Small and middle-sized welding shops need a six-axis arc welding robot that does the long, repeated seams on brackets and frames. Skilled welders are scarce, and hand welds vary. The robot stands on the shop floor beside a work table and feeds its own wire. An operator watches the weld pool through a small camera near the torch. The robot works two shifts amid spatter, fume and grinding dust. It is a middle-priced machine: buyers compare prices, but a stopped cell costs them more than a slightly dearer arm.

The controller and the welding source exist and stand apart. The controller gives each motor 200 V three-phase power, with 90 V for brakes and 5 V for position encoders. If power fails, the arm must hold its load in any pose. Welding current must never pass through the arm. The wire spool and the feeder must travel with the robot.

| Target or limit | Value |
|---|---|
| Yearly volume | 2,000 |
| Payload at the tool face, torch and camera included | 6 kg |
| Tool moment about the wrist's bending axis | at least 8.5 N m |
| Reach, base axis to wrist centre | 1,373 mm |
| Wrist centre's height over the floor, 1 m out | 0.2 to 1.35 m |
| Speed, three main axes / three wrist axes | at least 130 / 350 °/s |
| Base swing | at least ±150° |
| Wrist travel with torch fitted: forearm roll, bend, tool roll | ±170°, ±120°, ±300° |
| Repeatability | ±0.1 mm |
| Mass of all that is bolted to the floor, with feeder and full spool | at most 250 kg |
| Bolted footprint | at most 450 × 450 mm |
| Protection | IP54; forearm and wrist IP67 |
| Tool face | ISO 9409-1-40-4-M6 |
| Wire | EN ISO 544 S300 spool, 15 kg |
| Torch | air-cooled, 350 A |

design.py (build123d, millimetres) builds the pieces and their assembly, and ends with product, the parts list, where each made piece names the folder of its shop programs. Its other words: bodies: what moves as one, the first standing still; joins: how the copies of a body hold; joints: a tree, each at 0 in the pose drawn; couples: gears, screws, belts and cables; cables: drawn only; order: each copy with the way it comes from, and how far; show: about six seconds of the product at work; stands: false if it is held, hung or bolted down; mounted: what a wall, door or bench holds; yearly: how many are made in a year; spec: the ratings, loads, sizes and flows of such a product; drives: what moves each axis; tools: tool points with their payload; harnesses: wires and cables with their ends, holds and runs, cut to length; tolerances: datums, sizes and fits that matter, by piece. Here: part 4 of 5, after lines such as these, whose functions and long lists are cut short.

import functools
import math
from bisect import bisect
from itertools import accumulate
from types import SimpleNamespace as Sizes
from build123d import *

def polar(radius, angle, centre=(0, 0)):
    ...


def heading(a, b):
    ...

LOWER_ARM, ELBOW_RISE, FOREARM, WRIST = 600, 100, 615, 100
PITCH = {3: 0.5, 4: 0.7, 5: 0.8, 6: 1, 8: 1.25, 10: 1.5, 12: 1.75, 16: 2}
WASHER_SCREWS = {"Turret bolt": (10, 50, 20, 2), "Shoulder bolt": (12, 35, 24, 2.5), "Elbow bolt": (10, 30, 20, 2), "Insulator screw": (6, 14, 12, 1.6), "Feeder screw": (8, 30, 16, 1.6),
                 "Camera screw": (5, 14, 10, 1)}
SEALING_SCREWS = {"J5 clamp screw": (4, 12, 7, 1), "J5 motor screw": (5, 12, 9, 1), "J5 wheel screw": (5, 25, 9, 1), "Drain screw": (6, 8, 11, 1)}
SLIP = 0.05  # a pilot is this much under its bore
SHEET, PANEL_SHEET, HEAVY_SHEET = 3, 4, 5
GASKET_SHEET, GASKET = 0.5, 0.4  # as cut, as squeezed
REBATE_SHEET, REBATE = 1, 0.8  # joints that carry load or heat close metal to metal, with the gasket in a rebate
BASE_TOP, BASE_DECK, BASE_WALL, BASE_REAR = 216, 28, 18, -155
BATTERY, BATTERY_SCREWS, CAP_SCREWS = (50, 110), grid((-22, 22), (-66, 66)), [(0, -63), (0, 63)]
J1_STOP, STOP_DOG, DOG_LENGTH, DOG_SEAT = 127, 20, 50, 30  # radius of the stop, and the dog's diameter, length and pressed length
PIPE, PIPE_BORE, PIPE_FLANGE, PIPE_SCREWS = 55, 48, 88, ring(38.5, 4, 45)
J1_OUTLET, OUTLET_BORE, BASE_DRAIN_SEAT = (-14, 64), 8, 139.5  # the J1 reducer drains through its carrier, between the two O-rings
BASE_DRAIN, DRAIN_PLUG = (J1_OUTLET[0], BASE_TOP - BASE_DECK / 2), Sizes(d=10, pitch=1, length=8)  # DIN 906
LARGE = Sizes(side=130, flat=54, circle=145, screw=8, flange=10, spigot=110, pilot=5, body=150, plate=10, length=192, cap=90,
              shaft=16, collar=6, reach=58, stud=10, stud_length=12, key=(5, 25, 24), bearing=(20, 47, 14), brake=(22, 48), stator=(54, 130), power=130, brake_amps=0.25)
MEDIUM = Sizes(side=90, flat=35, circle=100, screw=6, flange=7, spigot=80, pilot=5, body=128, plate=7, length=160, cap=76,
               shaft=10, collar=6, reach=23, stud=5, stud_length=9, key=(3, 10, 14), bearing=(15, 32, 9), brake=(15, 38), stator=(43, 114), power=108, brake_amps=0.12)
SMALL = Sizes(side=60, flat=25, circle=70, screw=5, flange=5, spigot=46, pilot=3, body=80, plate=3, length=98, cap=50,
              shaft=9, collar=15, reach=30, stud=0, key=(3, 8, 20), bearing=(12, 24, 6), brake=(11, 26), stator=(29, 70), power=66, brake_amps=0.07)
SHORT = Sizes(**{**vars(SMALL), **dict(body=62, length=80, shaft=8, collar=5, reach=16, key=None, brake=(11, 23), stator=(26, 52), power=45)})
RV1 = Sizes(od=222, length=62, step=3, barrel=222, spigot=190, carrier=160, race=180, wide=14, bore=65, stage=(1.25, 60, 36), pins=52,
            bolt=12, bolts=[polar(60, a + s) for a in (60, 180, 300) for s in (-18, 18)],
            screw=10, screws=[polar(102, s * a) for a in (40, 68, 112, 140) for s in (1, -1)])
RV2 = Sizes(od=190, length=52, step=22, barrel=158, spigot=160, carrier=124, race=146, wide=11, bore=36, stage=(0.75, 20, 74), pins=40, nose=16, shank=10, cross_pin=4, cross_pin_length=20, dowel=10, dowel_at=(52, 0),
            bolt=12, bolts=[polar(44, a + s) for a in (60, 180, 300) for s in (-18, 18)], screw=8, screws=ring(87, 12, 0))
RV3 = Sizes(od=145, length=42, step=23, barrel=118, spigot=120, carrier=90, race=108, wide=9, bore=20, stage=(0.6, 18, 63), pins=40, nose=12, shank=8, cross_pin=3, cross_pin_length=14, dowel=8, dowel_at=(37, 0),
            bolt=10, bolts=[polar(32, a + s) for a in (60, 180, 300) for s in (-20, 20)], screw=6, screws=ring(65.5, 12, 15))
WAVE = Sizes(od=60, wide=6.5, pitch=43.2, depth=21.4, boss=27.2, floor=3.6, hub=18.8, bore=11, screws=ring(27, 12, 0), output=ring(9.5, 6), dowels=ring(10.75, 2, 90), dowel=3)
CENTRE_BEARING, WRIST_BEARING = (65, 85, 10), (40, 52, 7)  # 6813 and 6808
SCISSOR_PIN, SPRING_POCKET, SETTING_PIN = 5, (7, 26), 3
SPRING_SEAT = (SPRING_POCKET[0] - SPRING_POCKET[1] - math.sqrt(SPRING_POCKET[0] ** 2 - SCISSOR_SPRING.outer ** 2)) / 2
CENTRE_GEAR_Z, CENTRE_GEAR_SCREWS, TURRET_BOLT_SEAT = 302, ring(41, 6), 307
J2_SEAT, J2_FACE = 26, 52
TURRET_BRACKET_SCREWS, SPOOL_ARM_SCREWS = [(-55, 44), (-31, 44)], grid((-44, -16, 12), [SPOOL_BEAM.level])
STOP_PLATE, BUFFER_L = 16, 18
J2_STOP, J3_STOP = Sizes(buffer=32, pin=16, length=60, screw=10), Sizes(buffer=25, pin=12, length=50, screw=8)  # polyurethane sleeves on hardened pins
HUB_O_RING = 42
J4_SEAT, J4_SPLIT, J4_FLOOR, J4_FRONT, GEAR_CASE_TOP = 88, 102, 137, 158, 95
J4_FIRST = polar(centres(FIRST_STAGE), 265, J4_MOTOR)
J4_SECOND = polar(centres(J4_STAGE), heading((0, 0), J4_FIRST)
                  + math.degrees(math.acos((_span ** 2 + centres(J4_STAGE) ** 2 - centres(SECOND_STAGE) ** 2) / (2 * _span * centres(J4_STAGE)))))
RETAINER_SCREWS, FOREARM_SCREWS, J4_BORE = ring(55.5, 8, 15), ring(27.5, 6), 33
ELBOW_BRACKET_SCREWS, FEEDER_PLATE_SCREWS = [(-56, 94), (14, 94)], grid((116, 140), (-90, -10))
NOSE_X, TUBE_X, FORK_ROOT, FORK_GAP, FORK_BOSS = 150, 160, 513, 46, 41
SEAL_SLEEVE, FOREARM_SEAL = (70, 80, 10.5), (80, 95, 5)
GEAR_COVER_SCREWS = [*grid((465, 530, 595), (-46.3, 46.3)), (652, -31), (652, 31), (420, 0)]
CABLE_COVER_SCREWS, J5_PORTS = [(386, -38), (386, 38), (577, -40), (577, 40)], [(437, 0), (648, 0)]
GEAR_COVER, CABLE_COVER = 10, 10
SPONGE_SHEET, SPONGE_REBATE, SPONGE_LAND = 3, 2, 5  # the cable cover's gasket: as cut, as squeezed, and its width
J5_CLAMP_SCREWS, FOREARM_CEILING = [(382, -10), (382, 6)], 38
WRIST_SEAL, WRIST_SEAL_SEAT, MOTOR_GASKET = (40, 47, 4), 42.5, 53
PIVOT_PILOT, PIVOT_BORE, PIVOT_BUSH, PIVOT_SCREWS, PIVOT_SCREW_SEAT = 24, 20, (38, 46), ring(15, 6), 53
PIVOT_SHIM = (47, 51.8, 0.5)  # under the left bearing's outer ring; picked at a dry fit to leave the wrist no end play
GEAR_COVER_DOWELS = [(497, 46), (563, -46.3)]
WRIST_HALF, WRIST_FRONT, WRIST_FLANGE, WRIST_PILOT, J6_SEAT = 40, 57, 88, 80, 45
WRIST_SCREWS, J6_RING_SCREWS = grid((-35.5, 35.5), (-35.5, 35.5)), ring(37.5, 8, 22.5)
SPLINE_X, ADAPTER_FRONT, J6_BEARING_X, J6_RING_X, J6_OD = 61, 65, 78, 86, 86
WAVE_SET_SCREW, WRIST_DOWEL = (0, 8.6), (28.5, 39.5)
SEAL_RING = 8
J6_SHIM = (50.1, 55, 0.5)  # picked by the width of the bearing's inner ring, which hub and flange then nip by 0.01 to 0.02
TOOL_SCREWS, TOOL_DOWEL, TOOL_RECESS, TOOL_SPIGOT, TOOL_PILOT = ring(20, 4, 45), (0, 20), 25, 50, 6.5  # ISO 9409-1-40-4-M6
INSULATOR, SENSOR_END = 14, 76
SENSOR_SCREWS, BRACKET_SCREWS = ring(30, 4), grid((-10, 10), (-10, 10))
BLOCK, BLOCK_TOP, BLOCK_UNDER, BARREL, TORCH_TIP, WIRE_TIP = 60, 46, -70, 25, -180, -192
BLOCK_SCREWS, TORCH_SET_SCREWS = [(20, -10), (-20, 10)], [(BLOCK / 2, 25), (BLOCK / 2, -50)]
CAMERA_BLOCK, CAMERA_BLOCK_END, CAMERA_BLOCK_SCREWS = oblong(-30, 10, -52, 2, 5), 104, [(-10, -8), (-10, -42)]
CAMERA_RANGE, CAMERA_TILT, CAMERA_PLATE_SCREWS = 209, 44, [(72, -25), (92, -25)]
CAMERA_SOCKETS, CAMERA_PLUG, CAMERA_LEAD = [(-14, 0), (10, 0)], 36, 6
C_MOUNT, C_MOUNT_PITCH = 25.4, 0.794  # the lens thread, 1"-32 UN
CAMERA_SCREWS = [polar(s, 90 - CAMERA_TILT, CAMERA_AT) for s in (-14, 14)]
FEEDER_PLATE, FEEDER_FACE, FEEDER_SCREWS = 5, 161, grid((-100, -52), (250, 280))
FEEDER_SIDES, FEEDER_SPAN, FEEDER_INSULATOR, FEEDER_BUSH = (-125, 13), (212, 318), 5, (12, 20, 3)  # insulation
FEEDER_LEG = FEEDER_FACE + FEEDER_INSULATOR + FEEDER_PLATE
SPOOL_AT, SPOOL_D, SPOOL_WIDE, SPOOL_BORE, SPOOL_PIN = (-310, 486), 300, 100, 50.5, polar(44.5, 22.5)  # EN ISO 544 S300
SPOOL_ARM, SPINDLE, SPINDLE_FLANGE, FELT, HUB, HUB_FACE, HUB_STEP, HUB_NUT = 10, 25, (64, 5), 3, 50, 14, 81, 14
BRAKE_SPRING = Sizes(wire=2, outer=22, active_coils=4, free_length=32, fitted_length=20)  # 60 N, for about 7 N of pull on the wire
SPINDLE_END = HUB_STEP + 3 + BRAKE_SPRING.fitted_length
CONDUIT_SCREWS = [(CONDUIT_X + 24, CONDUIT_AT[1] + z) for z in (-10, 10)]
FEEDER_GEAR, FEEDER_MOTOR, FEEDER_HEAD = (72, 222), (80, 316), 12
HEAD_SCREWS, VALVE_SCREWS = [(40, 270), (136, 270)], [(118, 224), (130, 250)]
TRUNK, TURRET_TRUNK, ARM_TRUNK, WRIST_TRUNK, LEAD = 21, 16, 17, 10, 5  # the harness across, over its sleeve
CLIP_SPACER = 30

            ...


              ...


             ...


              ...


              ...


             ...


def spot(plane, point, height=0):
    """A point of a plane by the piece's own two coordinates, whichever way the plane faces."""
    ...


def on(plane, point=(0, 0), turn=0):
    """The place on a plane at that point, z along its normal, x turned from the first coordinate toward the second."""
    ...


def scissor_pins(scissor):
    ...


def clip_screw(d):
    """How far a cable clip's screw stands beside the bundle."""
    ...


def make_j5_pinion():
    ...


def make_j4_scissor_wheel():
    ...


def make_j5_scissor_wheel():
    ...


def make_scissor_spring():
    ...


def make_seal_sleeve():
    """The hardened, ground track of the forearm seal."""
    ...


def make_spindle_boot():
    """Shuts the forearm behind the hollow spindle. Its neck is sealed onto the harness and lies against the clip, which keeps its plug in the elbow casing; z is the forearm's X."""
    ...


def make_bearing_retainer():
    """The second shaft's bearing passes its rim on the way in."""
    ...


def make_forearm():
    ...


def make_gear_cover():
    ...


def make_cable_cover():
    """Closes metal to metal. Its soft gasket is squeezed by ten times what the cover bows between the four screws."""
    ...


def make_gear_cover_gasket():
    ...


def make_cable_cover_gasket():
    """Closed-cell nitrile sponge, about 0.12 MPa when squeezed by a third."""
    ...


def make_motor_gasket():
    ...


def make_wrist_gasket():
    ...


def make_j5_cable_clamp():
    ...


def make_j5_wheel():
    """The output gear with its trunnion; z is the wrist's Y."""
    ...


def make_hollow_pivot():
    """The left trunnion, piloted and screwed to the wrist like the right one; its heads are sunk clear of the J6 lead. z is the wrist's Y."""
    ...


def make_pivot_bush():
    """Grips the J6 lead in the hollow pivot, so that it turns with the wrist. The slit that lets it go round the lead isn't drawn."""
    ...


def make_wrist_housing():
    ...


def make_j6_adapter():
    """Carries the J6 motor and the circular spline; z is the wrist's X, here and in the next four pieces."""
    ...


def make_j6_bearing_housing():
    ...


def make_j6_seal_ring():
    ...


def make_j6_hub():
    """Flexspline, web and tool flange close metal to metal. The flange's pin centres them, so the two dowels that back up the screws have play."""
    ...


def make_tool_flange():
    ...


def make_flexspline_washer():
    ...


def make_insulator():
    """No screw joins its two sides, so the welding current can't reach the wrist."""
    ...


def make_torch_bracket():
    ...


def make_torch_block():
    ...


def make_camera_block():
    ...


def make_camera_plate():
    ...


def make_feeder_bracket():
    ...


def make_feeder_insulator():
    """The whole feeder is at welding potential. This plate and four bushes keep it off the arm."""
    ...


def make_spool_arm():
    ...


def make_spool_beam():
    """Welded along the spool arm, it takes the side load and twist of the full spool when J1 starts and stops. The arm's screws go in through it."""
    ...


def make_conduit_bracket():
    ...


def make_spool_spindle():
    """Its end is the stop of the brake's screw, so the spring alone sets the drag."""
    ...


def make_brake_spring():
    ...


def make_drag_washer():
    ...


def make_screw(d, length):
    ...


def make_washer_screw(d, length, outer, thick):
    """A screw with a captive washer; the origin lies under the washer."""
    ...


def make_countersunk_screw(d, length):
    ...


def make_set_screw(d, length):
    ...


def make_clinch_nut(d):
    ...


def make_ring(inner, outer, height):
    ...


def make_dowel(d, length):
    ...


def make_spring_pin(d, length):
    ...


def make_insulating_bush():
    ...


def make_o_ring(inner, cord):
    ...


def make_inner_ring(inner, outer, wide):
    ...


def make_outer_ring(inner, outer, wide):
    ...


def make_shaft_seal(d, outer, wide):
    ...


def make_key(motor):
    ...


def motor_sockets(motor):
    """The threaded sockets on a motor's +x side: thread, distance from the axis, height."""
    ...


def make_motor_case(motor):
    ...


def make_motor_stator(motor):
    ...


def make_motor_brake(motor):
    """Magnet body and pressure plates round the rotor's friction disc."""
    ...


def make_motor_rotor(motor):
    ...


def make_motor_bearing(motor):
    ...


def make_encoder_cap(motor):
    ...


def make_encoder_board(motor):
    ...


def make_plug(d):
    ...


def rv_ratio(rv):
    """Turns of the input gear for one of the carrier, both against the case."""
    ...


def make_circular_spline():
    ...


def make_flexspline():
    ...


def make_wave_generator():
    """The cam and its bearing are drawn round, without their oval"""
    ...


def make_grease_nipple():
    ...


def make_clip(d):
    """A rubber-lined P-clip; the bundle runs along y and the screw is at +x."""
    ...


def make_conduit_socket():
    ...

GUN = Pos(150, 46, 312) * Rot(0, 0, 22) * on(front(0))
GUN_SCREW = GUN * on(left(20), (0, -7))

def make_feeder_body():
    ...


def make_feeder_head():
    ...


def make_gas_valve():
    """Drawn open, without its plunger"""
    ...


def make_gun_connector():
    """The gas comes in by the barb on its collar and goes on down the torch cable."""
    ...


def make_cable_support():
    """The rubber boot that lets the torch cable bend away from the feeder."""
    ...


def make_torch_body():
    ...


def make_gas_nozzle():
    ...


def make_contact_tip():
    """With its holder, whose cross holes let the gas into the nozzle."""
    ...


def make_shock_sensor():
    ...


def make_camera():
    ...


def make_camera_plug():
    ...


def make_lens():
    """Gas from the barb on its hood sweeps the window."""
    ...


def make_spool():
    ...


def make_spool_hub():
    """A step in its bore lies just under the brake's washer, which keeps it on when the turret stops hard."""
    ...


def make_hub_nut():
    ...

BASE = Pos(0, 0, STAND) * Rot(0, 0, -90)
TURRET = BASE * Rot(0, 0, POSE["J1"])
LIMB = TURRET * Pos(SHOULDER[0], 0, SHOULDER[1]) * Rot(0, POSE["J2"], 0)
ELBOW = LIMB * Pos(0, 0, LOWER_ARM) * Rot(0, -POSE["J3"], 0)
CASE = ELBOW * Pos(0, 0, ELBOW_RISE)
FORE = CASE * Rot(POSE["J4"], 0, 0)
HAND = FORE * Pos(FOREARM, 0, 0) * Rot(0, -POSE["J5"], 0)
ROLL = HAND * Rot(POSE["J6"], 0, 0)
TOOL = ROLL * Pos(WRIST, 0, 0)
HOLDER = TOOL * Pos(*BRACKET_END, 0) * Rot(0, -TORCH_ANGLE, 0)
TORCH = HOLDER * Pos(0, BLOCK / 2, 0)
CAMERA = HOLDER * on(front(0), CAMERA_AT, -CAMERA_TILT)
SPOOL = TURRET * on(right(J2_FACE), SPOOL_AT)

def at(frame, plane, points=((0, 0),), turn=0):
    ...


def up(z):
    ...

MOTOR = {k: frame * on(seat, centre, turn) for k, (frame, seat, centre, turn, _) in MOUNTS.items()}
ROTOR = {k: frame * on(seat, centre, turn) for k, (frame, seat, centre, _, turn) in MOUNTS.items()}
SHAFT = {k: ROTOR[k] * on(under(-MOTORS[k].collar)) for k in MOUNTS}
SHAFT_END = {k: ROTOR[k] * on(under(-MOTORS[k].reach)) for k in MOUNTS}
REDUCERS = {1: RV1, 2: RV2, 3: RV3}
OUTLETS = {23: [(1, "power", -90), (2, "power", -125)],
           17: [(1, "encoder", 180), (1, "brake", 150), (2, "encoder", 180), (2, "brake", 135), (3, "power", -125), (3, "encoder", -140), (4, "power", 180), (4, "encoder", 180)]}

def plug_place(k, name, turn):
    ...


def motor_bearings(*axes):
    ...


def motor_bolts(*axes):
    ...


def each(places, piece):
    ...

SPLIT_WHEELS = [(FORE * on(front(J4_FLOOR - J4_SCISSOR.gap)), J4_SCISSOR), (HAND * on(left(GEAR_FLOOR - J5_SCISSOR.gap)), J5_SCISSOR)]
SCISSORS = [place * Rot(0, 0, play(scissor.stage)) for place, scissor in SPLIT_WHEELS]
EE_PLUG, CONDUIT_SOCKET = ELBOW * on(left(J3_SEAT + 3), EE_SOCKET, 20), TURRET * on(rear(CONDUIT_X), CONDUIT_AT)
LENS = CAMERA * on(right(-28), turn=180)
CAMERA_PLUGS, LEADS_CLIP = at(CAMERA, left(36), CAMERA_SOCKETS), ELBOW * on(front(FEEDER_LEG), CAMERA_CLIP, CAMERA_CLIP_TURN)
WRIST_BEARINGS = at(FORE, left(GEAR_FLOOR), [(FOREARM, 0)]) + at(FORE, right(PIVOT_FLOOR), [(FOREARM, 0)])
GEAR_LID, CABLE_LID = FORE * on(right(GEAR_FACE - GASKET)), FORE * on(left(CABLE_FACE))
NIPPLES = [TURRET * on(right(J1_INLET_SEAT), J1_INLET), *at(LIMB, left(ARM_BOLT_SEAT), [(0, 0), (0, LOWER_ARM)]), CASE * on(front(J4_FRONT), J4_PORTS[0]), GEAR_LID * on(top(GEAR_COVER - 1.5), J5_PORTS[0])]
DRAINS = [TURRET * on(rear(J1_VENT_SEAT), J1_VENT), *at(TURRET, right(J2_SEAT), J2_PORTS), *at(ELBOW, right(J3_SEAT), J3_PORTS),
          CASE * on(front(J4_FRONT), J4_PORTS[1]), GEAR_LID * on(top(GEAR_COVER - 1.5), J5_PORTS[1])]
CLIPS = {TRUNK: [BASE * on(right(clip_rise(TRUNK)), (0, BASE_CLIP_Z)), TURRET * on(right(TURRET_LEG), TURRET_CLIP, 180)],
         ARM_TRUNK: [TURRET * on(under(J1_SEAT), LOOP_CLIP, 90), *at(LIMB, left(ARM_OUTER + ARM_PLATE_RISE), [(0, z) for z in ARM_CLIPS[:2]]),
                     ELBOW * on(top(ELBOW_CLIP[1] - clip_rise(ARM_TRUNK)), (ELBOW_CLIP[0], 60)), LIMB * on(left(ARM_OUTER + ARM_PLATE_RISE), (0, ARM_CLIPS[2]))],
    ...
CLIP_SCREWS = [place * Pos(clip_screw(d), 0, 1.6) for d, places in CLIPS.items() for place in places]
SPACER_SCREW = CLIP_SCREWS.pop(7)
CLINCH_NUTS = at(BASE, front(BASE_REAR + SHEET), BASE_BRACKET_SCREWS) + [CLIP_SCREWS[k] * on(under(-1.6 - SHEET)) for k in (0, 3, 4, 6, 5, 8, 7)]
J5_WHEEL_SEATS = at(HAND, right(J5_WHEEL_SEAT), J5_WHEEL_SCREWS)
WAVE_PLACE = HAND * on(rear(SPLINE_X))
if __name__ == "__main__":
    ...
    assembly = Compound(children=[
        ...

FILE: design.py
        SCISSORS[0] * make_j4_scissor_wheel(),  # J4 scissor wheel-1
        SCISSORS[1] * make_j5_scissor_wheel(),  # J5 scissor wheel-1
        *each([p for place, (_, s) in zip(SCISSORS, SPLIT_WHEELS) for p in at(place, under(s.thin), scissor_pins(s))], make_spring_pin(SCISSOR_PIN, 10)),  # Scissor pin
        *each([place * Rot(0, 0, a) * on(left(SPRING_SEAT), (s.springs, -SPRING_POCKET[0] / 2)) for place, s in SPLIT_WHEELS for a in s.angles], make_scissor_spring()),  # Scissor spring
        CASE * on(front(J4_FLOOR)) * make_inner_ring(70, 100, 13),  # J4 bearing inner ring-1
        CASE * on(front(J4_FLOOR)) * make_outer_ring(70, 100, 13),  # J4 bearing outer ring-1
        CASE * on(rear(J4_FLOOR), turn=30) * make_bearing_retainer(),  # Bearing retainer-1
        *each(at(CASE, rear(J4_FLOOR - 4), RETAINER_SCREWS), make_countersunk_screw(4, 10)),  # Retainer screw
        CASE * on(front(J4_SPLIT - 8)) * make_shaft_seal(40, 52, 7),  # Spindle seal-1
        CASE * on(front(0)) * make_spindle_boot(),  # Spindle boot-1
        CASE * on(rear(J4_FRONT)) * make_shaft_seal(*FOREARM_SEAL),  # Forearm seal-1
        FORE * on(front(NOSE_X)) * make_seal_sleeve(),  # Seal sleeve-1
        FORE * on(front(NOSE_X + 4.8)) * make_o_ring(36, 2),  # Spindle O ring-1
        FORE * make_forearm(),  # Forearm-1
        *each(at(FORE, rear(127), FOREARM_SCREWS), make_screw(6, 35)),  # Forearm screw
        FORE * make_j5_cable_clamp(),  # J5 cable clamp-1
        *each(at(FORE, under(FOREARM_CEILING - SHEET), J5_CLAMP_SCREWS), make_clinch_nut(4)),  # J5 clamp nut
        *each(at(FORE, top(FOREARM_CEILING + 6), J5_CLAMP_SCREWS), make_washer_screw(*SEALING_SCREWS["J5 clamp screw"])),  # J5 clamp screw
        MOTOR[5] * make_motor_case(SMALL),  # J5 motor case-1
        MOTOR[5] * make_motor_stator(SMALL),  # J5 motor stator-1
        MOTOR[5] * make_motor_brake(SMALL),  # J5 motor brake-1
        MOTOR[5] * make_encoder_cap(SMALL),  # J5 motor encoder cap-1
        MOTOR[5] * make_encoder_board(SMALL),  # J5 motor encoder board-1
        *each(motor_bearings(5), make_motor_bearing(SMALL)),  # J5 motor bearing
        ROTOR[5] * make_motor_rotor(SMALL),  # J5 motor rotor-1
        ROTOR[5] * make_key(SMALL),  # J5 motor key-1
        *each([MOTOR[k] * up(-REBATE - 0.1) for k in (5, 6)], make_motor_gasket()),  # Motor gasket
        *each(motor_bolts(5), make_washer_screw(*SEALING_SCREWS["J5 motor screw"])),  # J5 motor screw
        *each(motor_bolts(6), make_screw(5, 12)),  # Small motor screw
        SHAFT[5] * make_j5_pinion(),  # J5 pinion-1
        *each([SHAFT[5] * on(side, (0, 11.5)) for side in (rear(-8.5), left(8.5))] + [WAVE_PLACE * on(side(8), WAVE_SET_SCREW) for side in (front, left)], make_set_screw(3, 4)),  # Hub set screw
        HAND * on(left(0)) * make_j5_wheel(),  # J5 wheel-1
        HAND * on(right(-WRIST_HALF - 0.6)) * make_o_ring(36, 1.5),  # J5 wheel O ring-1
        *each(J5_WHEEL_SEATS, make_washer_screw(*SEALING_SCREWS["J5 wheel screw"])),  # J5 wheel screw
        HAND * on(left(0)) * make_hollow_pivot(),  # Hollow pivot-1
        HAND * on(left(WRIST_HALF + 0.6)) * make_o_ring(36, 1.5),  # Pivot O ring-1
        *each(at(HAND, left(PIVOT_SCREW_SEAT), PIVOT_SCREWS), make_screw(3, 20)),  # Pivot screw
        WRIST_BEARINGS[1] * up(WRIST_BEARING[2]) * make_ring(*PIVOT_SHIM),  # Pivot shim-1
        HAND * on(right(PIVOT_BUSH[1])) * make_pivot_bush(),  # Pivot bush-1
        *each(WRIST_BEARINGS, make_inner_ring(*WRIST_BEARING)),  # Wrist bearing inner ring
        *each(WRIST_BEARINGS, make_outer_ring(*WRIST_BEARING)),  # Wrist bearing outer ring
        *each([FORE * on(side.offset(WRIST_SEAL_SEAT), (FOREARM, 0)) for side in (right(0), left(0))], make_shaft_seal(*WRIST_SEAL)),  # Wrist seal
        GEAR_LID * up(-GASKET) * make_gear_cover_gasket(),  # Gear cover gasket-1
        GEAR_LID * make_gear_cover(),  # Gear cover-1
        *each(at(GEAR_LID, top(-5.5), GEAR_COVER_DOWELS), make_dowel(4, 10)),  # Gear cover dowel
        *each(at(GEAR_LID, top(GEAR_COVER - 1.5), GEAR_COVER_SCREWS), make_screw(5, 20)),  # Gear cover screw
        CABLE_LID * up((SPONGE_REBATE - SPONGE_SHEET) / 2) * make_cable_cover_gasket(),  # Cable cover gasket-1
        CABLE_LID * make_cable_cover(),  # Cable cover-1
        *each(at(CABLE_LID, top(4), CABLE_COVER_SCREWS), make_screw(6, 16)),  # Cable cover screw
        HAND * make_wrist_housing(),  # Wrist housing-1
        MOTOR[6] * make_motor_case(SHORT),  # J6 motor case-1
        MOTOR[6] * make_motor_stator(SHORT),  # J6 motor stator-1

        MOTOR[6] * make_motor_brake(SHORT),  # J6 motor brake-1
        MOTOR[6] * make_encoder_cap(SHORT),  # J6 motor encoder cap-1
        MOTOR[6] * make_encoder_board(SHORT),  # J6 motor encoder board-1
        *each(motor_bearings(6), make_motor_bearing(SHORT)),  # J6 motor bearing
        ROTOR[6] * make_motor_rotor(SHORT),  # J6 motor rotor-1
        HAND * on(front(WRIST_FRONT - REBATE - 0.1)) * make_wrist_gasket(),  # Wrist gasket-1
        HAND * on(front(WRIST_FRONT - 5.7), WRIST_DOWEL) * make_dowel(4, 10),  # Wrist dowel-1
        HAND * on(front(0)) * make_j6_adapter(),  # J6 adapter-1
        *each(at(HAND, front(ADAPTER_FRONT), WRIST_SCREWS), make_screw(5, 25)),  # Wrist screw
        WAVE_PLACE * make_circular_spline(),  # Circular spline-1
        ROLL * on(rear(SPLINE_X)) * make_flexspline(),  # Flexspline-1
        WAVE_PLACE * make_wave_generator(),  # Wave generator-1
        SHAFT_END[6] * make_ring(3.2, 9, 0.8),  # Wave generator washer-1
        SHAFT_END[6] * up(0.8) * make_screw(3, 8),  # Wave generator screw-1
        *each(at(HAND, front(SPLINE_X), WAVE.screws), make_screw(3, 12)),  # Circular spline screw
        ROLL * on(rear(SPLINE_X + WAVE.depth - WAVE.floor)) * make_flexspline_washer(),  # Flexspline washer-1
        *each(at(ROLL, rear(SPLINE_X + WAVE.depth - WAVE.floor - SHEET), WAVE.output), make_screw(3, 14)),  # Flexspline screw
        HAND * on(front(ADAPTER_FRONT - 2.6)) * make_o_ring(63, 1.5),  # J6 housing O ring-1
        HAND * on(front(J6_RING_X - 0.6)) * make_o_ring(66, 1.5),  # J6 bearing O ring-1
        HAND * on(front(0)) * make_j6_bearing_housing(),  # J6 bearing housing-1
        HAND * on(front(J6_BEARING_X)) * make_inner_ring(50, 66, 8),  # J6 bearing inner ring-1
        HAND * on(front(J6_BEARING_X)) * make_outer_ring(50, 66, 8),  # J6 bearing outer ring-1
        HAND * on(front(0)) * make_j6_seal_ring(),  # J6 seal ring-1
        HAND * on(rear(J6_RING_X + 7.5)) * make_shaft_seal(55, 63, 5),  # Flange seal-1
        *each(at(HAND, front(J6_RING_X + SEAL_RING), J6_RING_SCREWS), make_screw(3, 35)),  # J6 ring screw
        ROLL * on(front(0)) * make_j6_hub(),  # J6 hub-1
        ROLL * on(rear(J6_BEARING_X)) * make_ring(*J6_SHIM),  # J6 bearing shim-1
        *each(at(ROLL, rear(J6_RING_X + 5), WAVE.dowels), make_dowel(WAVE.dowel, 12)),  # Flexspline dowel
        ROLL * on(front(0)) * make_tool_flange(),  # Tool flange-1
        *each([plug_place(*outlet) for outlet in OUTLETS[23]], make_plug(23)),  # Large plug
        *each([plug_place(*outlet) for outlet in OUTLETS[17]] + [EE_PLUG], make_plug(17)),  # Small plug
        *each(NIPPLES, make_grease_nipple()),  # Grease nipple
        *each(DRAINS, make_washer_screw(*SEALING_SCREWS["Drain screw"])),  # Drain screw
        BASE * on(left(BASE_DRAIN_SEAT), BASE_DRAIN) * make_set_screw(DRAIN_PLUG.d, DRAIN_PLUG.length),  # Base drain screw-1
        *each(CLIPS[TRUNK], make_clip(TRUNK)),  # Trunk clip
        *each(CLIPS[TURRET_TRUNK], make_clip(TURRET_TRUNK)),  # Turret clip
        *each(CLIPS[ARM_TRUNK], make_clip(ARM_TRUNK)),  # Arm clip
        *each(CLIPS[WRIST_TRUNK], make_clip(WRIST_TRUNK)),  # Wrist clip
        *each(CLIPS[LEAD], make_clip(LEAD)),  # Lead clip
        *each(CLIP_SCREWS, make_screw(5, 8)),  # Clip screw
        *each(CLINCH_NUTS, make_clinch_nut(5)),  # Clinch nut
        SPACER_SCREW * up(-1.6 - CLIP_SPACER) * make_ring(5.3, 10, CLIP_SPACER),  # Clip spacer-1
        SPACER_SCREW * make_screw(5, 45),  # Spacer screw-1
        TOOL * on(front(-6), TOOL_DOWEL) * make_dowel(6, 12),  # Tool dowel-1
        TOOL * on(front(0)) * make_insulator(),  # Insulator-1
        *each(at(TOOL, front(5), TOOL_SCREWS), make_washer_screw(*WASHER_SCREWS["Insulator screw"])),  # Insulator screw
        TOOL * on(front(INSULATOR)) * make_shock_sensor(),  # Shock sensor-1
        *each(at(TOOL, front(INSULATOR + 6), SENSOR_SCREWS), make_screw(5, 16)),  # Shock sensor screw
        TOOL * make_torch_bracket(),  # Torch bracket-1
        *each(at(TOOL, front(90), BRACKET_SCREWS), make_screw(5, 25)),  # Torch bracket screw
        HOLDER * make_torch_block(),  # Torch block-1
        *each(at(HOLDER, left(BLOCK - 10), BLOCK_SCREWS), make_screw(6, 60)),  # Torch block screw
        *each(at(HOLDER, front((BARREL - SLIP) / 2 + 16), TORCH_SET_SCREWS), make_set_screw(8, 16)),  # Torch set screw
        TORCH * make_torch_body(),  # Torch body-1
        TORCH * make_gas_nozzle(),  # Gas nozzle-1
        TORCH * make_contact_tip(),  # Contact tip-1
        HOLDER * make_camera_block(),  # Camera block-1
        *each(at(HOLDER, left(BLOCK + 36), CAMERA_BLOCK_SCREWS), make_screw(6, 45)),  # Camera block screw
        HOLDER * on(front(-BLOCK / 2 - 4)) * make_camera_plate(),  # Camera plate-1
        *each(at(HOLDER, rear(-BLOCK / 2 - 4), CAMERA_PLATE_SCREWS + CAMERA_SCREWS), make_washer_screw(*WASHER_SCREWS["Camera screw"])),  # Camera screw
        CAMERA * make_camera(),  # Camera-1
        LENS * make_lens(),  # Camera lens-1
        *each(CAMERA_PLUGS, make_camera_plug()),  # Camera plug
        LEADS_CLIP * make_clip(2 * CAMERA_LEAD),  # Camera clip-1
        LEADS_CLIP * Pos(clip_screw(2 * CAMERA_LEAD), 0, 1.6) * make_screw(5, 6),  # Camera clip screw-1
        ELBOW * make_feeder_bracket(),  # Feeder bracket-1
        *each(at(CASE, top(GEAR_CASE_TOP + FEEDER_PLATE), FEEDER_PLATE_SCREWS), make_screw(8, 20)),  # Feeder bracket screw
        ELBOW * make_feeder_body(),  # Feeder body-1
        ELBOW * make_feeder_head(),  # Feeder head-1
        *each(at(ELBOW, left(FEEDER_HEAD + 26), HEAD_SCREWS), make_screw(5, 35)),  # Feeder head screw
        ELBOW * make_gas_valve(),  # Gas valve-1
        *each(at(ELBOW, left(FEEDER_HEAD + 50), VALVE_SCREWS), make_screw(5, 60)),  # Gas valve screw
        ELBOW * make_feeder_insulator(),  # Feeder insulator-1
        *each(at(ELBOW, front(FEEDER_LEG), FEEDER_SCREWS), make_insulating_bush()),  # Insulating bush
        *each(at(ELBOW, front(FEEDER_LEG + FEEDER_BUSH[2]), FEEDER_SCREWS), make_washer_screw(*WASHER_SCREWS["Feeder screw"])),  # Feeder screw
        ELBOW * GUN * make_gun_connector(),  # Gun connector-1
        ELBOW * GUN * make_cable_support(),  # Cable support-1
        ELBOW * GUN_SCREW * up(-SLIP / 2) * make_set_screw(8, 12),  # Gun set screw-1
        TURRET * on(right(J2_FACE + SPOOL_ARM)) * make_spool_arm(),  # Spool arm-1
        TURRET * make_spool_beam(),  # Spool beam-1
        *each(at(TURRET, left(J2_FACE + SPOOL_ARM), SPOOL_ARM_SCREWS), make_screw(8, 25)),  # Spool arm screw
        TURRET * make_conduit_bracket(),  # Conduit bracket-1
        *each(at(TURRET, right(J2_FACE - SHEET), CONDUIT_SCREWS), make_screw(6, 12)),  # Conduit bracket screw
        CONDUIT_SOCKET * make_conduit_socket(),  # Conduit socket-1
        SPOOL * make_spool_spindle(),  # Spool spindle-1
        SPOOL * on(under(-SPOOL_ARM)) * make_screw(12, 30),  # Spindle screw-1
        SPOOL * up(HUB_FACE) * make_spool(),  # Spool-1
        SPOOL * up(HUB_FACE + 5) * make_ring(190, 272, SPOOL_WIDE - 10),  # Welding wire-1
        SPOOL * make_spool_hub(),  # Spool hub-1
        SPOOL * up(HUB_FACE + SPOOL_WIDE) * make_hub_nut(),  # Hub nut-1
        SPOOL * up(SPINDLE_FLANGE[1]) * make_drag_washer(),  # Drag washer-1
        SPOOL * up(HUB_STEP) * make_ring(17, 30, 3),  # Thrust washer-1
        SPOOL * up(SPINDLE_END - BRAKE_SPRING.fitted_length) * make_brake_spring(),  # Brake spring-1
        SPOOL * up(SPINDLE_END) * make_ring(11, 34, 3),  # Brake washer-1
        SPOOL * up(SPINDLE_END + 3) * make_screw(10, 20),  # Brake screw-1
    ])


# ================================================================ pieces
YELLOW, DARK, BLACK, RED = "#e6c619 paint", "#23262a paint", "#151517 paint", "#b3202e plastic"
A356, GEAR_STEEL, C45, S235, S355, ALLOY = "aluminium A356", "case-hardening steel 16MnCr5", "steel C45", "mild steel S235", "structural steel S355", "aluminium 6061-T6"


def made(material, finish, names):
    return {name: {"folder": name.lower().replace(" ", "_"), "material": material, "finish": finish} for name in names.split(", ")}


def bought(name, material, finish, grams, threads=None):
    return {"bought": name, "material": material, "finish": finish, "grams": grams, **({"threads": threads} if threads else {})}


def thread(plane, points, d, depth, male=False, pitch=None):
    return [{"male": male, "d": d, "pitch": pitch or PITCH[d], "from": list(spot(plane, p)), "to": list(spot(plane, p, -depth))} for p in points]


def motor_pieces(prefix, motor, name, grams, bored=None):
    def sockets(*names):
        return [t for n, (d, x, z) in motor_sockets(motor).items() if n in names and motor.stud for t in thread(front(x + 7), [(0, z)], d, 7, True, 1)]
    end = thread(under(-motor.reach - motor.stud_length), [(0, 0)], motor.stud, motor.stud_length, True) if motor.stud else None if motor.key else thread(under(-motor.reach + 0.2), [(0, 0)], 3, 9.8)
    parts = [("case", "aluminium", BLACK, sockets("power", "brake")), ("stator", "steel", "copper", None), ("brake", "steel", "grey steel", None),
             ("encoder cap", "plastic", RED, sockets("encoder")), ("encoder board", "FR4", "green plastic", None),
             ("bearing", "bearing steel", "ground steel", None), ("rotor", "steel", "bright steel", end)]
    pieces = {f"{prefix} {part}": bought(name, material, finish, mass, threads) for (part, material, finish, threads), mass in zip(parts, grams)}
    return {**pieces, f"{bored} motor rotor": bought(name, "steel", "bright steel", grams[-1])} if bored else pieces


def reducer_pieces(k, name, grams):
    rv = REDUCERS[k]
    case = thread(top(rv.length), rv.screws, rv.screw, 22) if k == 1 else None
    carrier = thread(under(0), PIPE_SCREWS, 4, 9) if k == 1 else thread(under(0), rv.bolts, rv.bolt, 22)
    sun = thread(top(CENTRE_GEAR_Z - BASE_TOP), CENTRE_GEAR_SCREWS, 5, 11) if k == 1 else None
    parts = [("reducer case", BLACK, case), ("reducer carrier", "grey steel", carrier), ("main bearing", "ground steel", None),
             ("cycloid disc", "ground steel", None), ("crankshaft", "bright steel", None), ("input gear", "bright steel", sun)]
    return {f"J{k} {part}": bought(name, "alloy steel", finish, mass, threads) for (part, finish, threads), mass in zip(parts, grams)}


def bearing_pieces(prefix, name, grams):
    return {f"{prefix} {side} ring": bought(name, "bearing steel", "ground steel", grams / 2) for side in ("inner", "outer")}


# Screws are class 12.9. All but those of the earth lead, the drains and the battery cap are set with threadlocker.
SCREWS = {"Foot bolt": "M16x35", "Panel screw": "M8x16", "Socket screw": "M4x8", "Base bracket screw": "M5x10", "Earth screw": "M5x10", "Pipe screw": "M4x10",
          "J1 reducer bolt": "M12x80", "Centre gear screw": "M5x16", "Cable plate screw": "M6x10", "Large motor screw": "M8x20", "J2 reducer screw": "M8x35",
          "J2 stop screw": "M10x25", "Stop post screw": "M10x40", "Bracket screw": "M6x12", "J3 reducer screw": "M6x25", "J3 stop screw": "M8x20",
          "Medium motor screw": "M6x14", "Gear case screw": "M6x70", "Forearm screw": "M6x35", "Small motor screw": "M5x12",
          "Gear cover screw": "M5x20", "Cable cover screw": "M6x16", "Wrist screw": "M5x25", "Wave generator screw": "M3x8", "Circular spline screw": "M3x12", "Flexspline screw": "M3x14",
          "J6 ring screw": "M3x35", "Pivot screw": "M3x20", "Camera clip screw": "M5x6", "Clip screw": "M5x8", "Spacer screw": "M5x45", "Shock sensor screw": "M5x16", "Torch bracket screw": "M5x25",
          "Torch block screw": "M6x60", "Camera block screw": "M6x45", "Feeder bracket screw": "M8x20", "Spool arm screw": "M8x25",
          "Spindle screw": "M12x30", "Guard screw": "M6x12", "Feeder head screw": "M5x35", "Gas valve screw": "M5x60", "Conduit bracket screw": "M6x12", "Brake screw": "M10x20"}
STANDARD = {"Foot washer": "ISO7089 M16", "Battery cap screw": "ISO10642 M4x12", "Retainer screw": "ISO10642 M4x10", "Large shaft nut": "ISO4032 M10",
            "Clinch nut": "CLINCH M5", "J5 clamp nut": "CLINCH M4", "Gun set screw": "ISO4026 M8x12",
            "Thrust washer": "ISO7089 M16", "Shoulder dowel": "ISO2338 10x24", "Elbow dowel": "ISO2338 8x20", "Wrist dowel": "ISO2338 4x10",
            "Hub O ring": f"ORING {HUB_O_RING}x2", "Spindle O ring": "ORING 36x2",
            "J5 wheel O ring": "ORING 36x1.5", "Pivot O ring": "ORING 36x1.5", "Flexspline dowel": "ISO2338 3x12", "J6 housing O ring": "ORING 63x1.5", "J6 bearing O ring": "ORING 66x1.5",
            "Medium shaft nut": "ISO4032 M5", "Hub set screw": "ISO4026 M3x4", "Torch set screw": "ISO4026 M8x16", "Gear case dowel": "ISO2338 6x16",
            "Gear cover dowel": "ISO2338 4x10", "Tool dowel": "ISO2338 6x12", "Pipe O ring": "ORING 59.4x3.1", "Inner base O ring": "ORING 99.5x2", "Outer base O ring": "ORING 149.5x2",
            "Large motor O ring": "ORING 104.4x3.1", "Medium motor O ring": "ORING 74.4x3.1", **{f"J{k} reducer O ring": f"ORING {rv.spigot - 4}x2" for k, rv in REDUCERS.items()}}
STRAIN_WAVE, BATTERY_HOLDER = "strain wave reducer, cup component set 17, 50 to 1, 16 N m", "panel battery holder with cap, brass inserts and 0.5 A fuse, 4 x C, 6 V"
HOLLOW_REDUCER = f"hollow two-stage cycloidal reducer, 222 mm case, {rv_ratio(RV1):g} to 1, 490 N m"
FEEDER, GUN_NAME = "four-roll robotic wire feeder with gas valve, 42 V 120 W", "air-cooled robotic MIG torch 350 A"
POWER_PIN, SPOOL_HUB = "torch power pin with gas barb and rubber boot, 350 A", "wire spool hub for S300, with drive pin and hand nut"
CAMERA_NAME, SPOOL_NAME = "weld pool camera with filter lens, 12 V 3 W", "spool S300 with 15 kg of 1.2 mm welding wire"

PIECES = {
    **made("cast iron", YELLOW, "Base"),
    **made(A356, YELLOW, "Turret, Lower arm, Elbow casing, J4 gear case, Forearm, Wrist housing, Gear cover, Cable cover"),
    **made(S235, DARK, "Floor plate, Stand column, Top plate, Feeder bracket, Conduit bracket"),
    **made(S355, DARK, "Spool arm, Spool beam"),
    **made(S235, YELLOW, "Connector panel, Turret cable bracket, Arm cable plate, Elbow cable bracket"),
    **made(S235, "blackened steel", "Bearing retainer, Flexspline washer"),
    **made(S355, YELLOW, "J2 stop plate, J3 stop plate"),
    **made(S235, BLACK, "J2 plug guard"),
    **made(S355, BLACK, "Stop post"),
    **made(S235, "zinc steel", "Base cable bracket, J5 cable clamp"),
    **made(C45, "blackened steel", "Cable pipe, Hollow pivot, J6 bearing housing, J6 seal ring, J6 hub, Tool flange"),
    **made(GEAR_STEEL, "grey steel", "Centre gear, J1 pinion, J4 pinion, J5 pinion, First wheel, Second wheel, J4 first shaft, J4 second shaft, J5 first shaft, J5 second shaft, J4 spindle, J5 wheel"),
    **made(GEAR_STEEL, "grey steel", "J4 scissor wheel, J5 scissor wheel, Seal sleeve"),
    **made("spring steel", "bright steel", "Scissor spring, Brake spring"),
    **made(ALLOY, "#3a3d3a anodised aluminium", "Torch bracket, Torch block, Camera block, Camera plate, Spool spindle"),
    **made("aluminium 7075-T6", "black anodised aluminium", "J6 adapter"),
    **made("phenolic laminate", "#2a2420 plastic", "Insulator, Feeder insulator"),
    **made("rubber NBR", "black rubber", "Gear case gasket, Gear cover gasket, Motor gasket, Wrist gasket, Pivot bush, Spindle boot"),
    **made("foam", "black rubber", "Cable cover gasket"),
    **made("felt", "dark grey felt", "Drag washer"),
    **{name: {"bought": f"ISO4762 {size}", "finish": "blackened steel"} for name, size in SCREWS.items()},
    **{name: {"bought": size} for name, size in STANDARD.items()},
    **{name: bought(f"socket head screw and captive {kind} assembly, M{d}, {length} long, class 12.9", "steel", "blackened steel", round(d * d * (length + 3 * d) / 180), thread(under(thick - length), [(0, 0)], d, length - thick, True))
       for kind, screws in (("washer", WASHER_SCREWS), ("bonded sealing washer", SEALING_SCREWS)) for name, (d, length, _, thick) in screws.items()},
    **motor_pieces("Large motor", LARGE, "AC servo motor 130 mm, 200 V 1400 W, 4 N m, 4000 rpm, with brake and absolute encoder", (2200, 3300, 1300, 250, 20, 110, 1710), "J2"),
    **motor_pieces("Medium motor", MEDIUM, "AC servo motor 90 mm, 200 V 500 W, 1.5 N m, 5000 rpm, with brake and absolute encoder", (800, 1500, 550, 100, 15, 35, 760), "J3"),
    **motor_pieces("J5 motor", SMALL, "AC servo motor 60 mm, 200 V 200 W, 0.65 N m, 5000 rpm, with brake and absolute encoder", (255, 430, 155, 27, 8, 14, 250)),
    **motor_pieces("J6 motor", SHORT, "AC servo motor 60 mm, 200 V 130 W, 0.4 N m, 5000 rpm, with brake and absolute encoder", (220, 270, 120, 27, 8, 14, 175)),
    # Motors and cycloidal reducers are built to the robot maker's own flanges
    **reducer_pieces(1, HOLLOW_REDUCER, (5900, 3800, 520, 1400, 190, 520)),
    **bearing_pieces("J1 input bearing", HOLLOW_REDUCER, 130),  # a second 6813, which the reducer's maker builds in under the planets
    **reducer_pieces(2, f"two-stage cycloidal reducer, 190 mm case, {rv_ratio(RV2):g} to 1, 600 N m", (3400, 2600, 420, 870, 230, 25)),
    **reducer_pieces(3, f"two-stage cycloidal reducer, 145 mm case, {rv_ratio(RV3):g} to 1, 167 N m", (1550, 1150, 200, 290, 110, 14)),
    "Circular spline": bought(STRAIN_WAVE, "cast iron", "grey steel", 75),
    "Flexspline": bought(STRAIN_WAVE, "alloy steel", "bright steel", 30),
    "Wave generator": bought(STRAIN_WAVE, "bearing steel", "bright steel", 45, [t for side in (front, left) for t in thread(side(WAVE.hub / 2), [WAVE_SET_SCREW], 3, 5.4)]),
    **bearing_pieces("Centre bearing", "ball bearing 6813, 65 x 85 x 10", 130),
    **bearing_pieces("First bearing", "ball bearing 688, 8 x 16 x 5", 4),
    **bearing_pieces("Second bearing", "ball bearing 608, 8 x 22 x 7, 3.45 kN, static 1.37 kN", 12),
    **bearing_pieces("Wrist bearing", "thin section bearing 40 x 52 x 7, radial, clearance C3, 3.4 kN", 32),
    **bearing_pieces("J4 bearing", "crossed roller bearing 70 x 100 x 13, split outer ring, 27.7 kN", 350),
    **bearing_pieces("J6 bearing", "crossed roller bearing 50 x 66 x 8, 7.2 kN", 80),
    **{name: bought(f"rotary shaft seal {size}, type A, nbr", "rubber", "black rubber", grams) for name, size, grams in
       (("Pipe seal", "55 x 72 x 8", 30), ("Spindle seal", "40 x 52 x 7", 14), ("Forearm seal", "80 x 95 x 5", 22), ("Wrist seal", "40 x 47 x 4", 5), ("Flange seal", "55 x 63 x 5", 8))},
    **{name: bought(f"motor shaft key, round ends, {m.key[0]} square, {m.key[1]} long", C45, "bright steel", grams) for name, m, grams in
       (("Large motor key", LARGE, 4.7), ("Medium motor key", MEDIUM, 0.7), ("J5 motor key", SMALL, 0.5))},
    **{name: bought(f"cushioned harness clip for a {d} mm bundle, M5 screw", "zinc steel", "zinc steel", d / 2) for name, d in (("Trunk clip", TRUNK), ("Turret clip", TURRET_TRUNK), ("Arm clip", ARM_TRUNK), ("Wrist clip", WRIST_TRUNK), ("Lead clip", LEAD), ("Camera clip", 2 * CAMERA_LEAD))},
    "Large shaft washer": bought("lock washer DIN127 M10", "steel", "blackened steel", 2.5),
    "Lock washer": bought("lock washer DIN127 M5", "steel", "blackened steel", 0.4),
    **{name: bought(f"hardened dowel pin {d} m6 x {length}, steel, ISO 8734", "hardened steel", "blackened steel", grams) for name, d, length, grams in
       (("Stop dog", STOP_DOG, DOG_LENGTH, 123), ("J2 stop pin", J2_STOP.pin, J2_STOP.length, 95), ("J3 stop pin", J3_STOP.pin, J3_STOP.length, 44),
        ("J2 cross pin", RV2.cross_pin, RV2.cross_pin_length, 2), ("J3 cross pin", RV3.cross_pin, RV3.cross_pin_length, 0.8))},
    "Scissor pin": bought("slotted spring pin ISO 8752 5 x 10, heavy duty", "spring steel", "blackened steel", 1),
    **{name: bought("bearing shim ring {} x {} x {}, steel, graded in steps of 0.01".format(*size), "steel", "bright steel", 1.5) for name, size in (("Pivot shim", PIVOT_SHIM), ("J6 bearing shim", J6_SHIM))},
    "Well cap": bought("sealing end cap 24 x 7, nbr", "rubber", "black rubber", 5),
    "Insulating bush": bought("insulating shoulder bush M8, glass-epoxy", "FR4", "#2a2420 plastic", 2),
    "Brake washer": bought("extra large washer ISO7094 M10", "steel", "zinc steel", 19),
    "Medium shaft washer": bought("large washer ISO7093 M5", "steel", "zinc steel", 1.4),
    "Wave generator washer": bought("large washer ISO7093 M3", "steel", "zinc steel", 0.4),
    "Clip spacer": bought(f"spacer sleeve 5.3 x 10 x {CLIP_SPACER}", "steel", "zinc steel", 13),
    **{name: bought(f"buffer sleeve {stop.pin} x {stop.buffer} x {BUFFER_L}, polyurethane 95 Shore A", "TPU", "#d8b81c plastic", grams) for name, stop, grams in (("J2 buffer", J2_STOP, 13), ("J3 buffer", J3_STOP, 8))},
    "Grease nipple": bought("cone-head greasing nipple, M6 thread, 7 across flats", "zinc steel", "zinc steel", 3.1, thread(under(-5.5), [(0, 0)], 6, 5.5, True)),
    "Base drain screw": bought("hexagon socket screw plug DIN 906 M10x1, taper thread with sealant", "zinc steel", "zinc steel", 3.5,
                               thread(top(0), [(0, 0)], DRAIN_PLUG.d, DRAIN_PLUG.length, True, DRAIN_PLUG.pitch)),
    "Power socket": bought("heavy-duty modular bulkhead connector size 16B, 400 V, 6 x 40 A, 12 x 16 A, 12 x 10 A and a leading earth contact with a seven-way earth bar on its frame", "aluminium", "grey paint", 340),
    "Signal socket": bought("heavy-duty modular bulkhead connector size 10B, 42 contacts, 250 V 10 A, with two bridged rows of seven", "aluminium", "grey paint", 260),
    "End effector socket": bought("bulkhead socket M17, 4 contacts, 60 V 3 A, M20x1.5", "brass", "nickel", 35, thread(under(-10), [(0, 0)], 20, 10, True, 1.5) + thread(top(10), [(0, 0)], 17, 7, True, 1)),
    "Conduit socket": bought("insulating wire conduit socket, M20x1.5", "PA6", "black plastic", 11, thread(under(-10), [(0, 0)], 20, 10, True, 1.5)),
    "Battery box": bought(BATTERY_HOLDER, "ABS", "black plastic", 90, thread(top(8), CAP_SCREWS, 4, 8)),
    "Battery cap": bought(BATTERY_HOLDER, "ABS", "black plastic", 40),
    "Backup cell": bought("alkaline cell LR14 (C), 1.5 V", "steel", "zinc steel", 68),
    "Air union": bought("bulkhead union Rc3/8 to 6 mm push-in, M20x1.5, 10 bar", "brass", "nickel", 55, thread(under(-10), [(0, 0)], 20, 10, True, 1.5) + thread(top(14), [(0, 0)], 16.662, 11, False, 1.337)),
    "Union nut": bought("hex lock nut M20x1.5, 24 across flats, 3 high", "brass", "nickel", 5, thread(top(3), [(0, 0)], 20, 3, False, 1.5)),
    "Large plug": bought("angled motor plug M23, 630 V 28 A", "zinc", "black plastic", 130, thread(under(0), [(0, 0)], 23, 7.5, False, 1)),
    "Small plug": bought("angled plug M17, 630 V 14 A", "zinc", "black plastic", 45, thread(under(0), [(0, 0)], 17, 7.5, False, 1)),
    "Shock sensor": bought("torch shock sensor, 24 V break contact", "aluminium", "#3a3d3a anodised aluminium", 550, thread(top(SENSOR_END - INSULATOR), BRACKET_SCREWS, 5, 14)),
    "Torch body": bought(GUN_NAME, "brass", "black plastic", 650),
    "Gas nozzle": bought(GUN_NAME, "copper", "#75603a bronze", 120),
    "Contact tip": bought(GUN_NAME, "copper", "copper", 90),
    "Gun connector": bought(POWER_PIN, "brass", "brass", 150),
    "Cable support": bought(POWER_PIN, "rubber", "black rubber", 480),
    "Camera": bought(CAMERA_NAME, "aluminium", "#b8344a paint", 280, thread(under(-30), [(0, -14), (0, 14)], 5, 10) + thread(right(-28), [(0, 0)], C_MOUNT, 6, False, C_MOUNT_PITCH)
                     + thread(left(43), CAMERA_SOCKETS, 12, 7, True, 1)),
    "Camera plug": bought("straight screened plug M12, moulded on its lead, 60 V 4 A", "TPU", "black plastic", 14, thread(under(0), [(0, 0)], 12, 7.5, False, 1)),
    "Camera lens": bought(CAMERA_NAME, "aluminium", BLACK, 180, thread(under(-4), [(0, 0)], C_MOUNT, 4, True, C_MOUNT_PITCH)),
    "Feeder body": bought(FEEDER, "aluminium", DARK, 5400, thread(front(FEEDER_FACE), FEEDER_SCREWS, 8, 18) + thread(left(FEEDER_HEAD), HEAD_SCREWS + VALVE_SCREWS, 5, 14)),
    "Feeder head": bought(FEEDER, "aluminium", "#555b58 paint", 1500, thread(Plane(GUN_SCREW), [(0, 0)], 8, 12)),
    "Gas valve": bought(FEEDER, "brass", "nickel", 300),
    "Spool hub": bought(SPOOL_HUB, "PA6", "black plastic", 250, thread(top(HUB_FACE + SPOOL_WIDE + HUB_NUT), [(0, 0)], HUB, HUB_NUT + 6, True, 3)),
    "Hub nut": bought(SPOOL_HUB, "PA6", "black plastic", 40, thread(top(HUB_NUT), [(0, 0)], HUB, HUB_NUT, False, 3)),
    "Spool": bought(SPOOL_NAME, "PS", "black plastic", 750),
    "Welding wire": bought(SPOOL_NAME, "steel", "copper", 15000),
}

# ================================================================ order of assembly, and the body that each copy moves with
BODIES = {"base": []}
UP, DOWN, LEFT, RIGHT, FRONT, REAR = (0, 0, 1), (0, 0, -1), (0, 1, 0), (0, -1, 0), (1, 0, 0), (-1, 0, 0)
ROTORS = {k + 1: f"{name} motor rotor-1" for k, name in enumerate(("Large", "J2", "J3", "Medium", "J5", "J6"))}


def point(frame, *xyz):
    return [round(v, 3) for v in (frame * Pos(*xyz)).position]


def way(frame, direction):
    return [round(v, 6) for v in ((frame * Pos(*direction)).position - frame.position).normalized()]

def named(text):
    """Copies by name: "Pin" is Pin-1, "Pin-2" that copy, and "Pin-1:4" those four."""
    copies = []
    for item in text.split(", "):
        name, _, numbers = item.partition("-")
        first, _, last = (numbers or "1").partition(":")
        copies += [name] if name[0] == "@" else [f"{name}-{k}" for k in range(int(first), int(last or first) + 1)]
    return copies


def put(frame=None, side=UP, travel=100, group=None, **bodies):
    for body, text in bodies.items():
        BODIES.setdefault(body, []).extend(named(text))
    copies = ["@" + group] if group else [copy for text in bodies.values() for copy in named(text)]
    return {"put": copies, "from": way(frame, side), "travel": travel} if frame else {"put": copies}


def aside(name, frame, side, travel, *steps):
    """Builds a group on the bench, then fits it."""
    return [*[s for s in steps if "group" in s], {"group": name, "steps": [s for s in steps if "group" not in s]}, put(frame, side, travel, name)]


def motor_copies(prefix, n, body, k):
    fixed = [f"{prefix} {part}-{n}" for part in ("case", "stator", "brake", "encoder cap", "encoder board")] + [f"{prefix} bearing-{2 * n - 1}:{2 * n}"]
    return {body: ", ".join(fixed), f"j{k}_rotor": ROTORS[k]}


def reducer_copies(k, case, carrier, more=""):
    return {case: f"J{k} reducer case, J{k} main bearing-1:2", carrier: f"J{k} reducer carrier, J{k} cycloid disc-1:2, J{k} crankshaft-1:3{more}"}


def bearing(prefix, n, outer, inner):
    return {outer: f"{prefix} outer ring-{n}", inner: f"{prefix} inner ring-{n}"}


def layshaft(k, shaft, body, frame, wheel_side, bearing_sides):
    """On the bench the wheel is pressed on, and then each bearing by its inner ring."""
    runner = f"j{k}_{shaft}"
    return [put(**{runner: f"J{k} {shaft} shaft"}), put(frame, wheel_side, **{runner: f"{shaft.title()} wheel-{k - 3}"}),
            *[put(frame, side, **bearing(f"{shaft.title()} bearing", n, body, runner)) for n, side in bearing_sides.items()]]


def split_wheel(k, wheel, copies, body, frame, side):
    return [put(**{body: wheel}), put(frame, side, **{body: f"Scissor spring-{copies}"}),
            *aside(f"J{k} scissor", frame, side, 100, put(**{body: f"J{k} scissor wheel"}), put(frame, side, **{body: f"Scissor pin-{copies}"}))]


def fit_motor(k, size, n, body, screws):
    """The pinions of J2 and J3 are pinned in the shaft, those of J1 and J4 keyed on it."""
    rotor = f"j{k}_rotor"
    if k in (2, 3):
        pinion = [put(SHAFT[k], **{rotor: f"J{k} input gear"}), put(ROTOR[k], FRONT, **{rotor: f"J{k} cross pin"})]
    else:
        pinion = [put(ROTOR[k], FRONT, **{rotor: f"{size} motor key"}),
                  *[put(SHAFT[k], **{rotor: name}) for name in (f"J{k} pinion", f"{size} shaft washer", *["Lock washer-1"] * (k == 4), f"{size} shaft nut")]]
    return [put(MOTOR[k], **{body: f"{size} motor O ring-{n}"}), *aside(f"J{k} motor", MOTOR[k], UP, 200, put(**motor_copies(f"{size} motor", n, body, k)), *pinion),
            put(MOTOR[k], UP, 220, **{body: f"{size} motor screw-{screws}"})]


def fit_plug(name, outlet):
    """A plug is screwed onto its socket; the J2 brake's first goes along the motor into the turret's recess."""
    step = put(plug_place(*outlet), UP, 8, **{"turret" if outlet[0] < 3 else "elbow": name})
    return {"put": step["put"], "path": [[8 * v for v in step["from"]], [220 * v for v in way(MOTOR[2], UP)]]} if outlet[:2] == (2, "brake") else step


def one_by_one(frame, side, body, text, travel=150):
    return [put(frame, side, travel, **{body: item}) for item in text.split(", ")]


ORDER = [
    put(base="Floor plate"),
    *one_by_one(BASE, UP, "base", "Stand column, Top plate, Base, Foot washer-1:4, Foot bolt-1:4, Stop post, Stop post screw-1:2", 250),
    *aside("J1 reducer", BASE, UP, 100, put(**reducer_copies(1, "turret", "base", ", J1 input bearing outer ring"), j1_centre="J1 input bearing inner ring"),
           *aside("pipe", BASE, DOWN, 150, put(base="Cable pipe"), put(BASE, UP, 130, base="Pipe O ring")),
           *one_by_one(BASE, DOWN, "base", "Pipe screw-1:4, Inner base O ring, Outer base O ring")),
    put(BASE, UP, 150, base="J1 reducer bolt-1:6"),
    *aside("centre gear", BASE, UP, 150, put(j1_centre="J1 input gear"),
           *one_by_one(BASE, UP, "j1_centre", "Centre gear, Centre gear screw-1:6"), put(BASE, **bearing("Centre bearing", 1, "turret", "j1_centre"))),
    put(BASE, turret="J1 reducer O ring"),
    *aside("turret", BASE, UP, 120, put(turret="Turret"), *one_by_one(BASE, DOWN, "turret", "Pipe seal, Stop dog")),
    *one_by_one(BASE, UP, "turret", "Turret bolt-1:8, Well cap-1:2, J2 plug guard, Guard screw-1:2", 300),
    put(NIPPLES[0], turret="Grease nipple-1"), put(DRAINS[0], turret="Drain screw-1"), put(BASE, LEFT, base="Base drain screw"),
    put(TURRET, RIGHT, 150, turret="Drain screw-2:4"),
    put(TURRET, LEFT, turret="J2 reducer O ring"),
    put(TURRET, LEFT, 120, **reducer_copies(2, "turret", "arm")),
    *one_by_one(TURRET, LEFT, "turret", "J2 reducer screw-1:12, J2 stop plate, J2 stop screw-1:4"),
    *aside("spool arm", TURRET, LEFT, 150, put(turret="Spool arm"), put(TURRET, LEFT, turret="Spool beam")),
    put(TURRET, LEFT, 150, turret="Spool arm screw-1:3"),
    *fit_motor(2, "Large", 2, "turret", "5:8"),
    *one_by_one(BASE, UP, "turret", "Turret cable bracket, Bracket screw-1:2", 220),
    # Both dowels are pressed into the lower arm on the bench, to a height gauge, and slide into the carriers: no press force goes through a reducer.
    *aside("lower arm", LIMB, LEFT, 160, put(arm="Lower arm"), *one_by_one(LIMB, RIGHT, "arm", "Shoulder dowel, Elbow dowel, J2 stop pin-1:2, J3 stop pin, J2 buffer-1:2, J3 buffer, Hub O ring-1:2")),
    *aside("cable plate", LIMB, LEFT, 150, put(arm="Arm cable plate"), put(LIMB, RIGHT, arm="Clinch nut-4:6")),
    *one_by_one(LIMB, LEFT, "arm", "Shoulder bolt-1:6, Cable plate screw-1:4, Grease nipple-2:3"),
    *aside("elbow", ELBOW, RIGHT, 300, put(elbow="Elbow casing"), put(ELBOW, LEFT, elbow="J3 reducer O ring"), put(ELBOW, LEFT, **reducer_copies(3, "elbow", "arm")),
           *one_by_one(ELBOW, LEFT, "elbow", "J3 reducer screw-1:12, J3 stop plate, J3 stop screw-1:2"),
           *aside("elbow bracket", ELBOW, RIGHT, 250, put(elbow="Elbow cable bracket"), put(ELBOW, DOWN, 130, elbow="Clinch nut-7"), put(ELBOW, LEFT, elbow="Clinch nut-8")),
           *one_by_one(ELBOW, RIGHT, "elbow", "Drain screw-5:6, Bracket screw-3:4", 220),
           put(ELBOW, LEFT, elbow="Air union-2, End effector socket"), put(ELBOW, RIGHT, 200, elbow="Union nut-2:3"),
           *one_by_one(ELBOW, FRONT, "elbow", "Spindle seal, Gear case dowel-1:2")),
    *one_by_one(LIMB, LEFT, "arm", "Elbow bolt-1:6"),
    *fit_motor(3, "Medium", 1, "elbow", "1:4"),
    *aside("J4 gearbox", CASE, FRONT, 150, put(elbow="J4 gear case"), put(CASE, REAR, **bearing("J4 bearing", 1, "elbow", "forearm")),
           *one_by_one(CASE, REAR, "elbow", "Bearing retainer, Retainer screw-1:8, Gear case gasket"), *aside("J4 wheel", CASE, REAR, 100, *split_wheel(4, "J4 spindle", "1:4", "forearm", CASE, FRONT)),
           *one_by_one(CASE, FRONT, "elbow", "Forearm seal, Grease nipple-4, Drain screw-7"), put(CASE, FRONT, forearm="Spindle O ring"),
           *aside("forearm", CASE, FRONT, 150, put(forearm="Forearm"), put(CASE, REAR, forearm="Seal sleeve")), put(CASE, REAR, forearm="Forearm screw-1:6"),
           *aside("J4 layshafts", CASE, REAR, 80, *aside("J4 second shaft", None, None, None, *layshaft(4, "second", "elbow", CASE, REAR, {1: REAR, 2: FRONT})),  # they go in meshed, as a pair
                  *aside("J4 first shaft", CASE, (0, *polar(1, heading(J4_SECOND, J4_FIRST))), 80, *layshaft(4, "first", "elbow", CASE, REAR, {1: REAR, 2: FRONT})))),
    put(CASE, FRONT, elbow="Gear case screw-1:6"),
    # The harness is laid here. Its end is drawn out of the forearm's window to take the clamp, and the clips are closed from there down to the base.
    {"group": "J5 cable clamp", "steps": [put(forearm="J5 cable clamp"), put(FORE, LEFT, forearm="Clinch nut-9"), put(FORE, DOWN, forearm="J5 clamp nut-1:2"),
                                          *one_by_one(FORE, RIGHT, "forearm", "Wrist clip-2, Clip screw-8")]},
    {"put": ["@J5 cable clamp"], "path": [[round(v * length, 2) for v in way(FORE, side)] for side, length in ((DOWN, 14), (FRONT, 60), (LEFT, 150))]},
    put(FORE, UP, 150, forearm="J5 clamp screw-1:2"),
    # The boot comes on the harness, whose cables and braid are blocked with sealant in its neck.
    put(CASE, REAR, 40, elbow="Spindle boot"),
    *one_by_one(ELBOW, RIGHT, "elbow", "Clip spacer, Wrist clip-1, Spacer screw, Wrist clip-3, Clip screw-9", 220),
    *one_by_one(ELBOW, UP, "elbow", "Arm clip-4, Clip screw-6"),
    *one_by_one(LIMB, LEFT, "arm", "Arm clip-2:3, Clip screw-4:5, Arm clip-5, Clip screw-7"),
    *one_by_one(TURRET, DOWN, "turret", "Arm clip-1, Clip screw-3"),
    *one_by_one(BASE, UP, "turret", "Turret clip, Clip screw-10", 220),
    *one_by_one(TURRET, RIGHT, "turret", "Trunk clip-2, Clip screw-2"),
    *fit_motor(1, "Large", 1, "turret", "1:4"),
    *fit_motor(4, "Medium", 2, "elbow", "5:7"),
    put(FORE, RIGHT, forearm="Wrist seal-1"),
    put(FORE, LEFT, forearm="Wrist seal-2"),
    put(FORE, LEFT, forearm="Pivot shim"),
    put(HAND, FRONT, 150, wrist="Wrist housing"),
    *aside("pivot", HAND, LEFT, 100, put(wrist="Hollow pivot"), put(HAND, RIGHT, **bearing("Wrist bearing", 2, "forearm", "wrist")), put(HAND, RIGHT, wrist="Pivot O ring")),
    put(HAND, LEFT, wrist="Pivot screw-1:6"),
    put(FORE, RIGHT, **bearing("Second bearing", 3, "forearm", "j5_second")),
    *aside("J5 wheel", HAND, RIGHT, 100, *split_wheel(5, "J5 wheel", "5:10", "wrist", HAND, LEFT), put(HAND, LEFT, **bearing("Wrist bearing", 1, "forearm", "wrist")), put(HAND, LEFT, wrist="J5 wheel O ring")),
    put(HAND, RIGHT, 150, wrist="J5 wheel screw-1:6"),
    put(FORE, LEFT, 200, forearm="Motor gasket-1"),
    *aside("J5 motor", FORE, LEFT, 200, put(**motor_copies("J5 motor", 1, "forearm", 5)), put(ROTOR[5], FRONT, j5_rotor="J5 motor key"), put(SHAFT[5], j5_rotor="J5 pinion"),
           put(SHAFT[5], REAR, j5_rotor="Hub set screw-1"), put(SHAFT[5], LEFT, j5_rotor="Hub set screw-2")),
    put(FORE, LEFT, 150, forearm="J5 motor screw-1:4"),
    *aside("J5 first shaft", FORE, RIGHT, 80, *layshaft(5, "first", "forearm", FORE, LEFT, {3: LEFT, 4: RIGHT})),
    *aside("J5 second shaft", FORE, RIGHT, 80, *layshaft(5, "second", "forearm", FORE, RIGHT, {4: RIGHT})),
    *one_by_one(FORE, RIGHT, "forearm", "Gear cover dowel-1:2, Gear cover gasket, Gear cover, Gear cover screw-1:9, Grease nipple-5, Drain screw-8"),
    put(HAND, FRONT, wrist="Wrist gasket, Wrist dowel"),
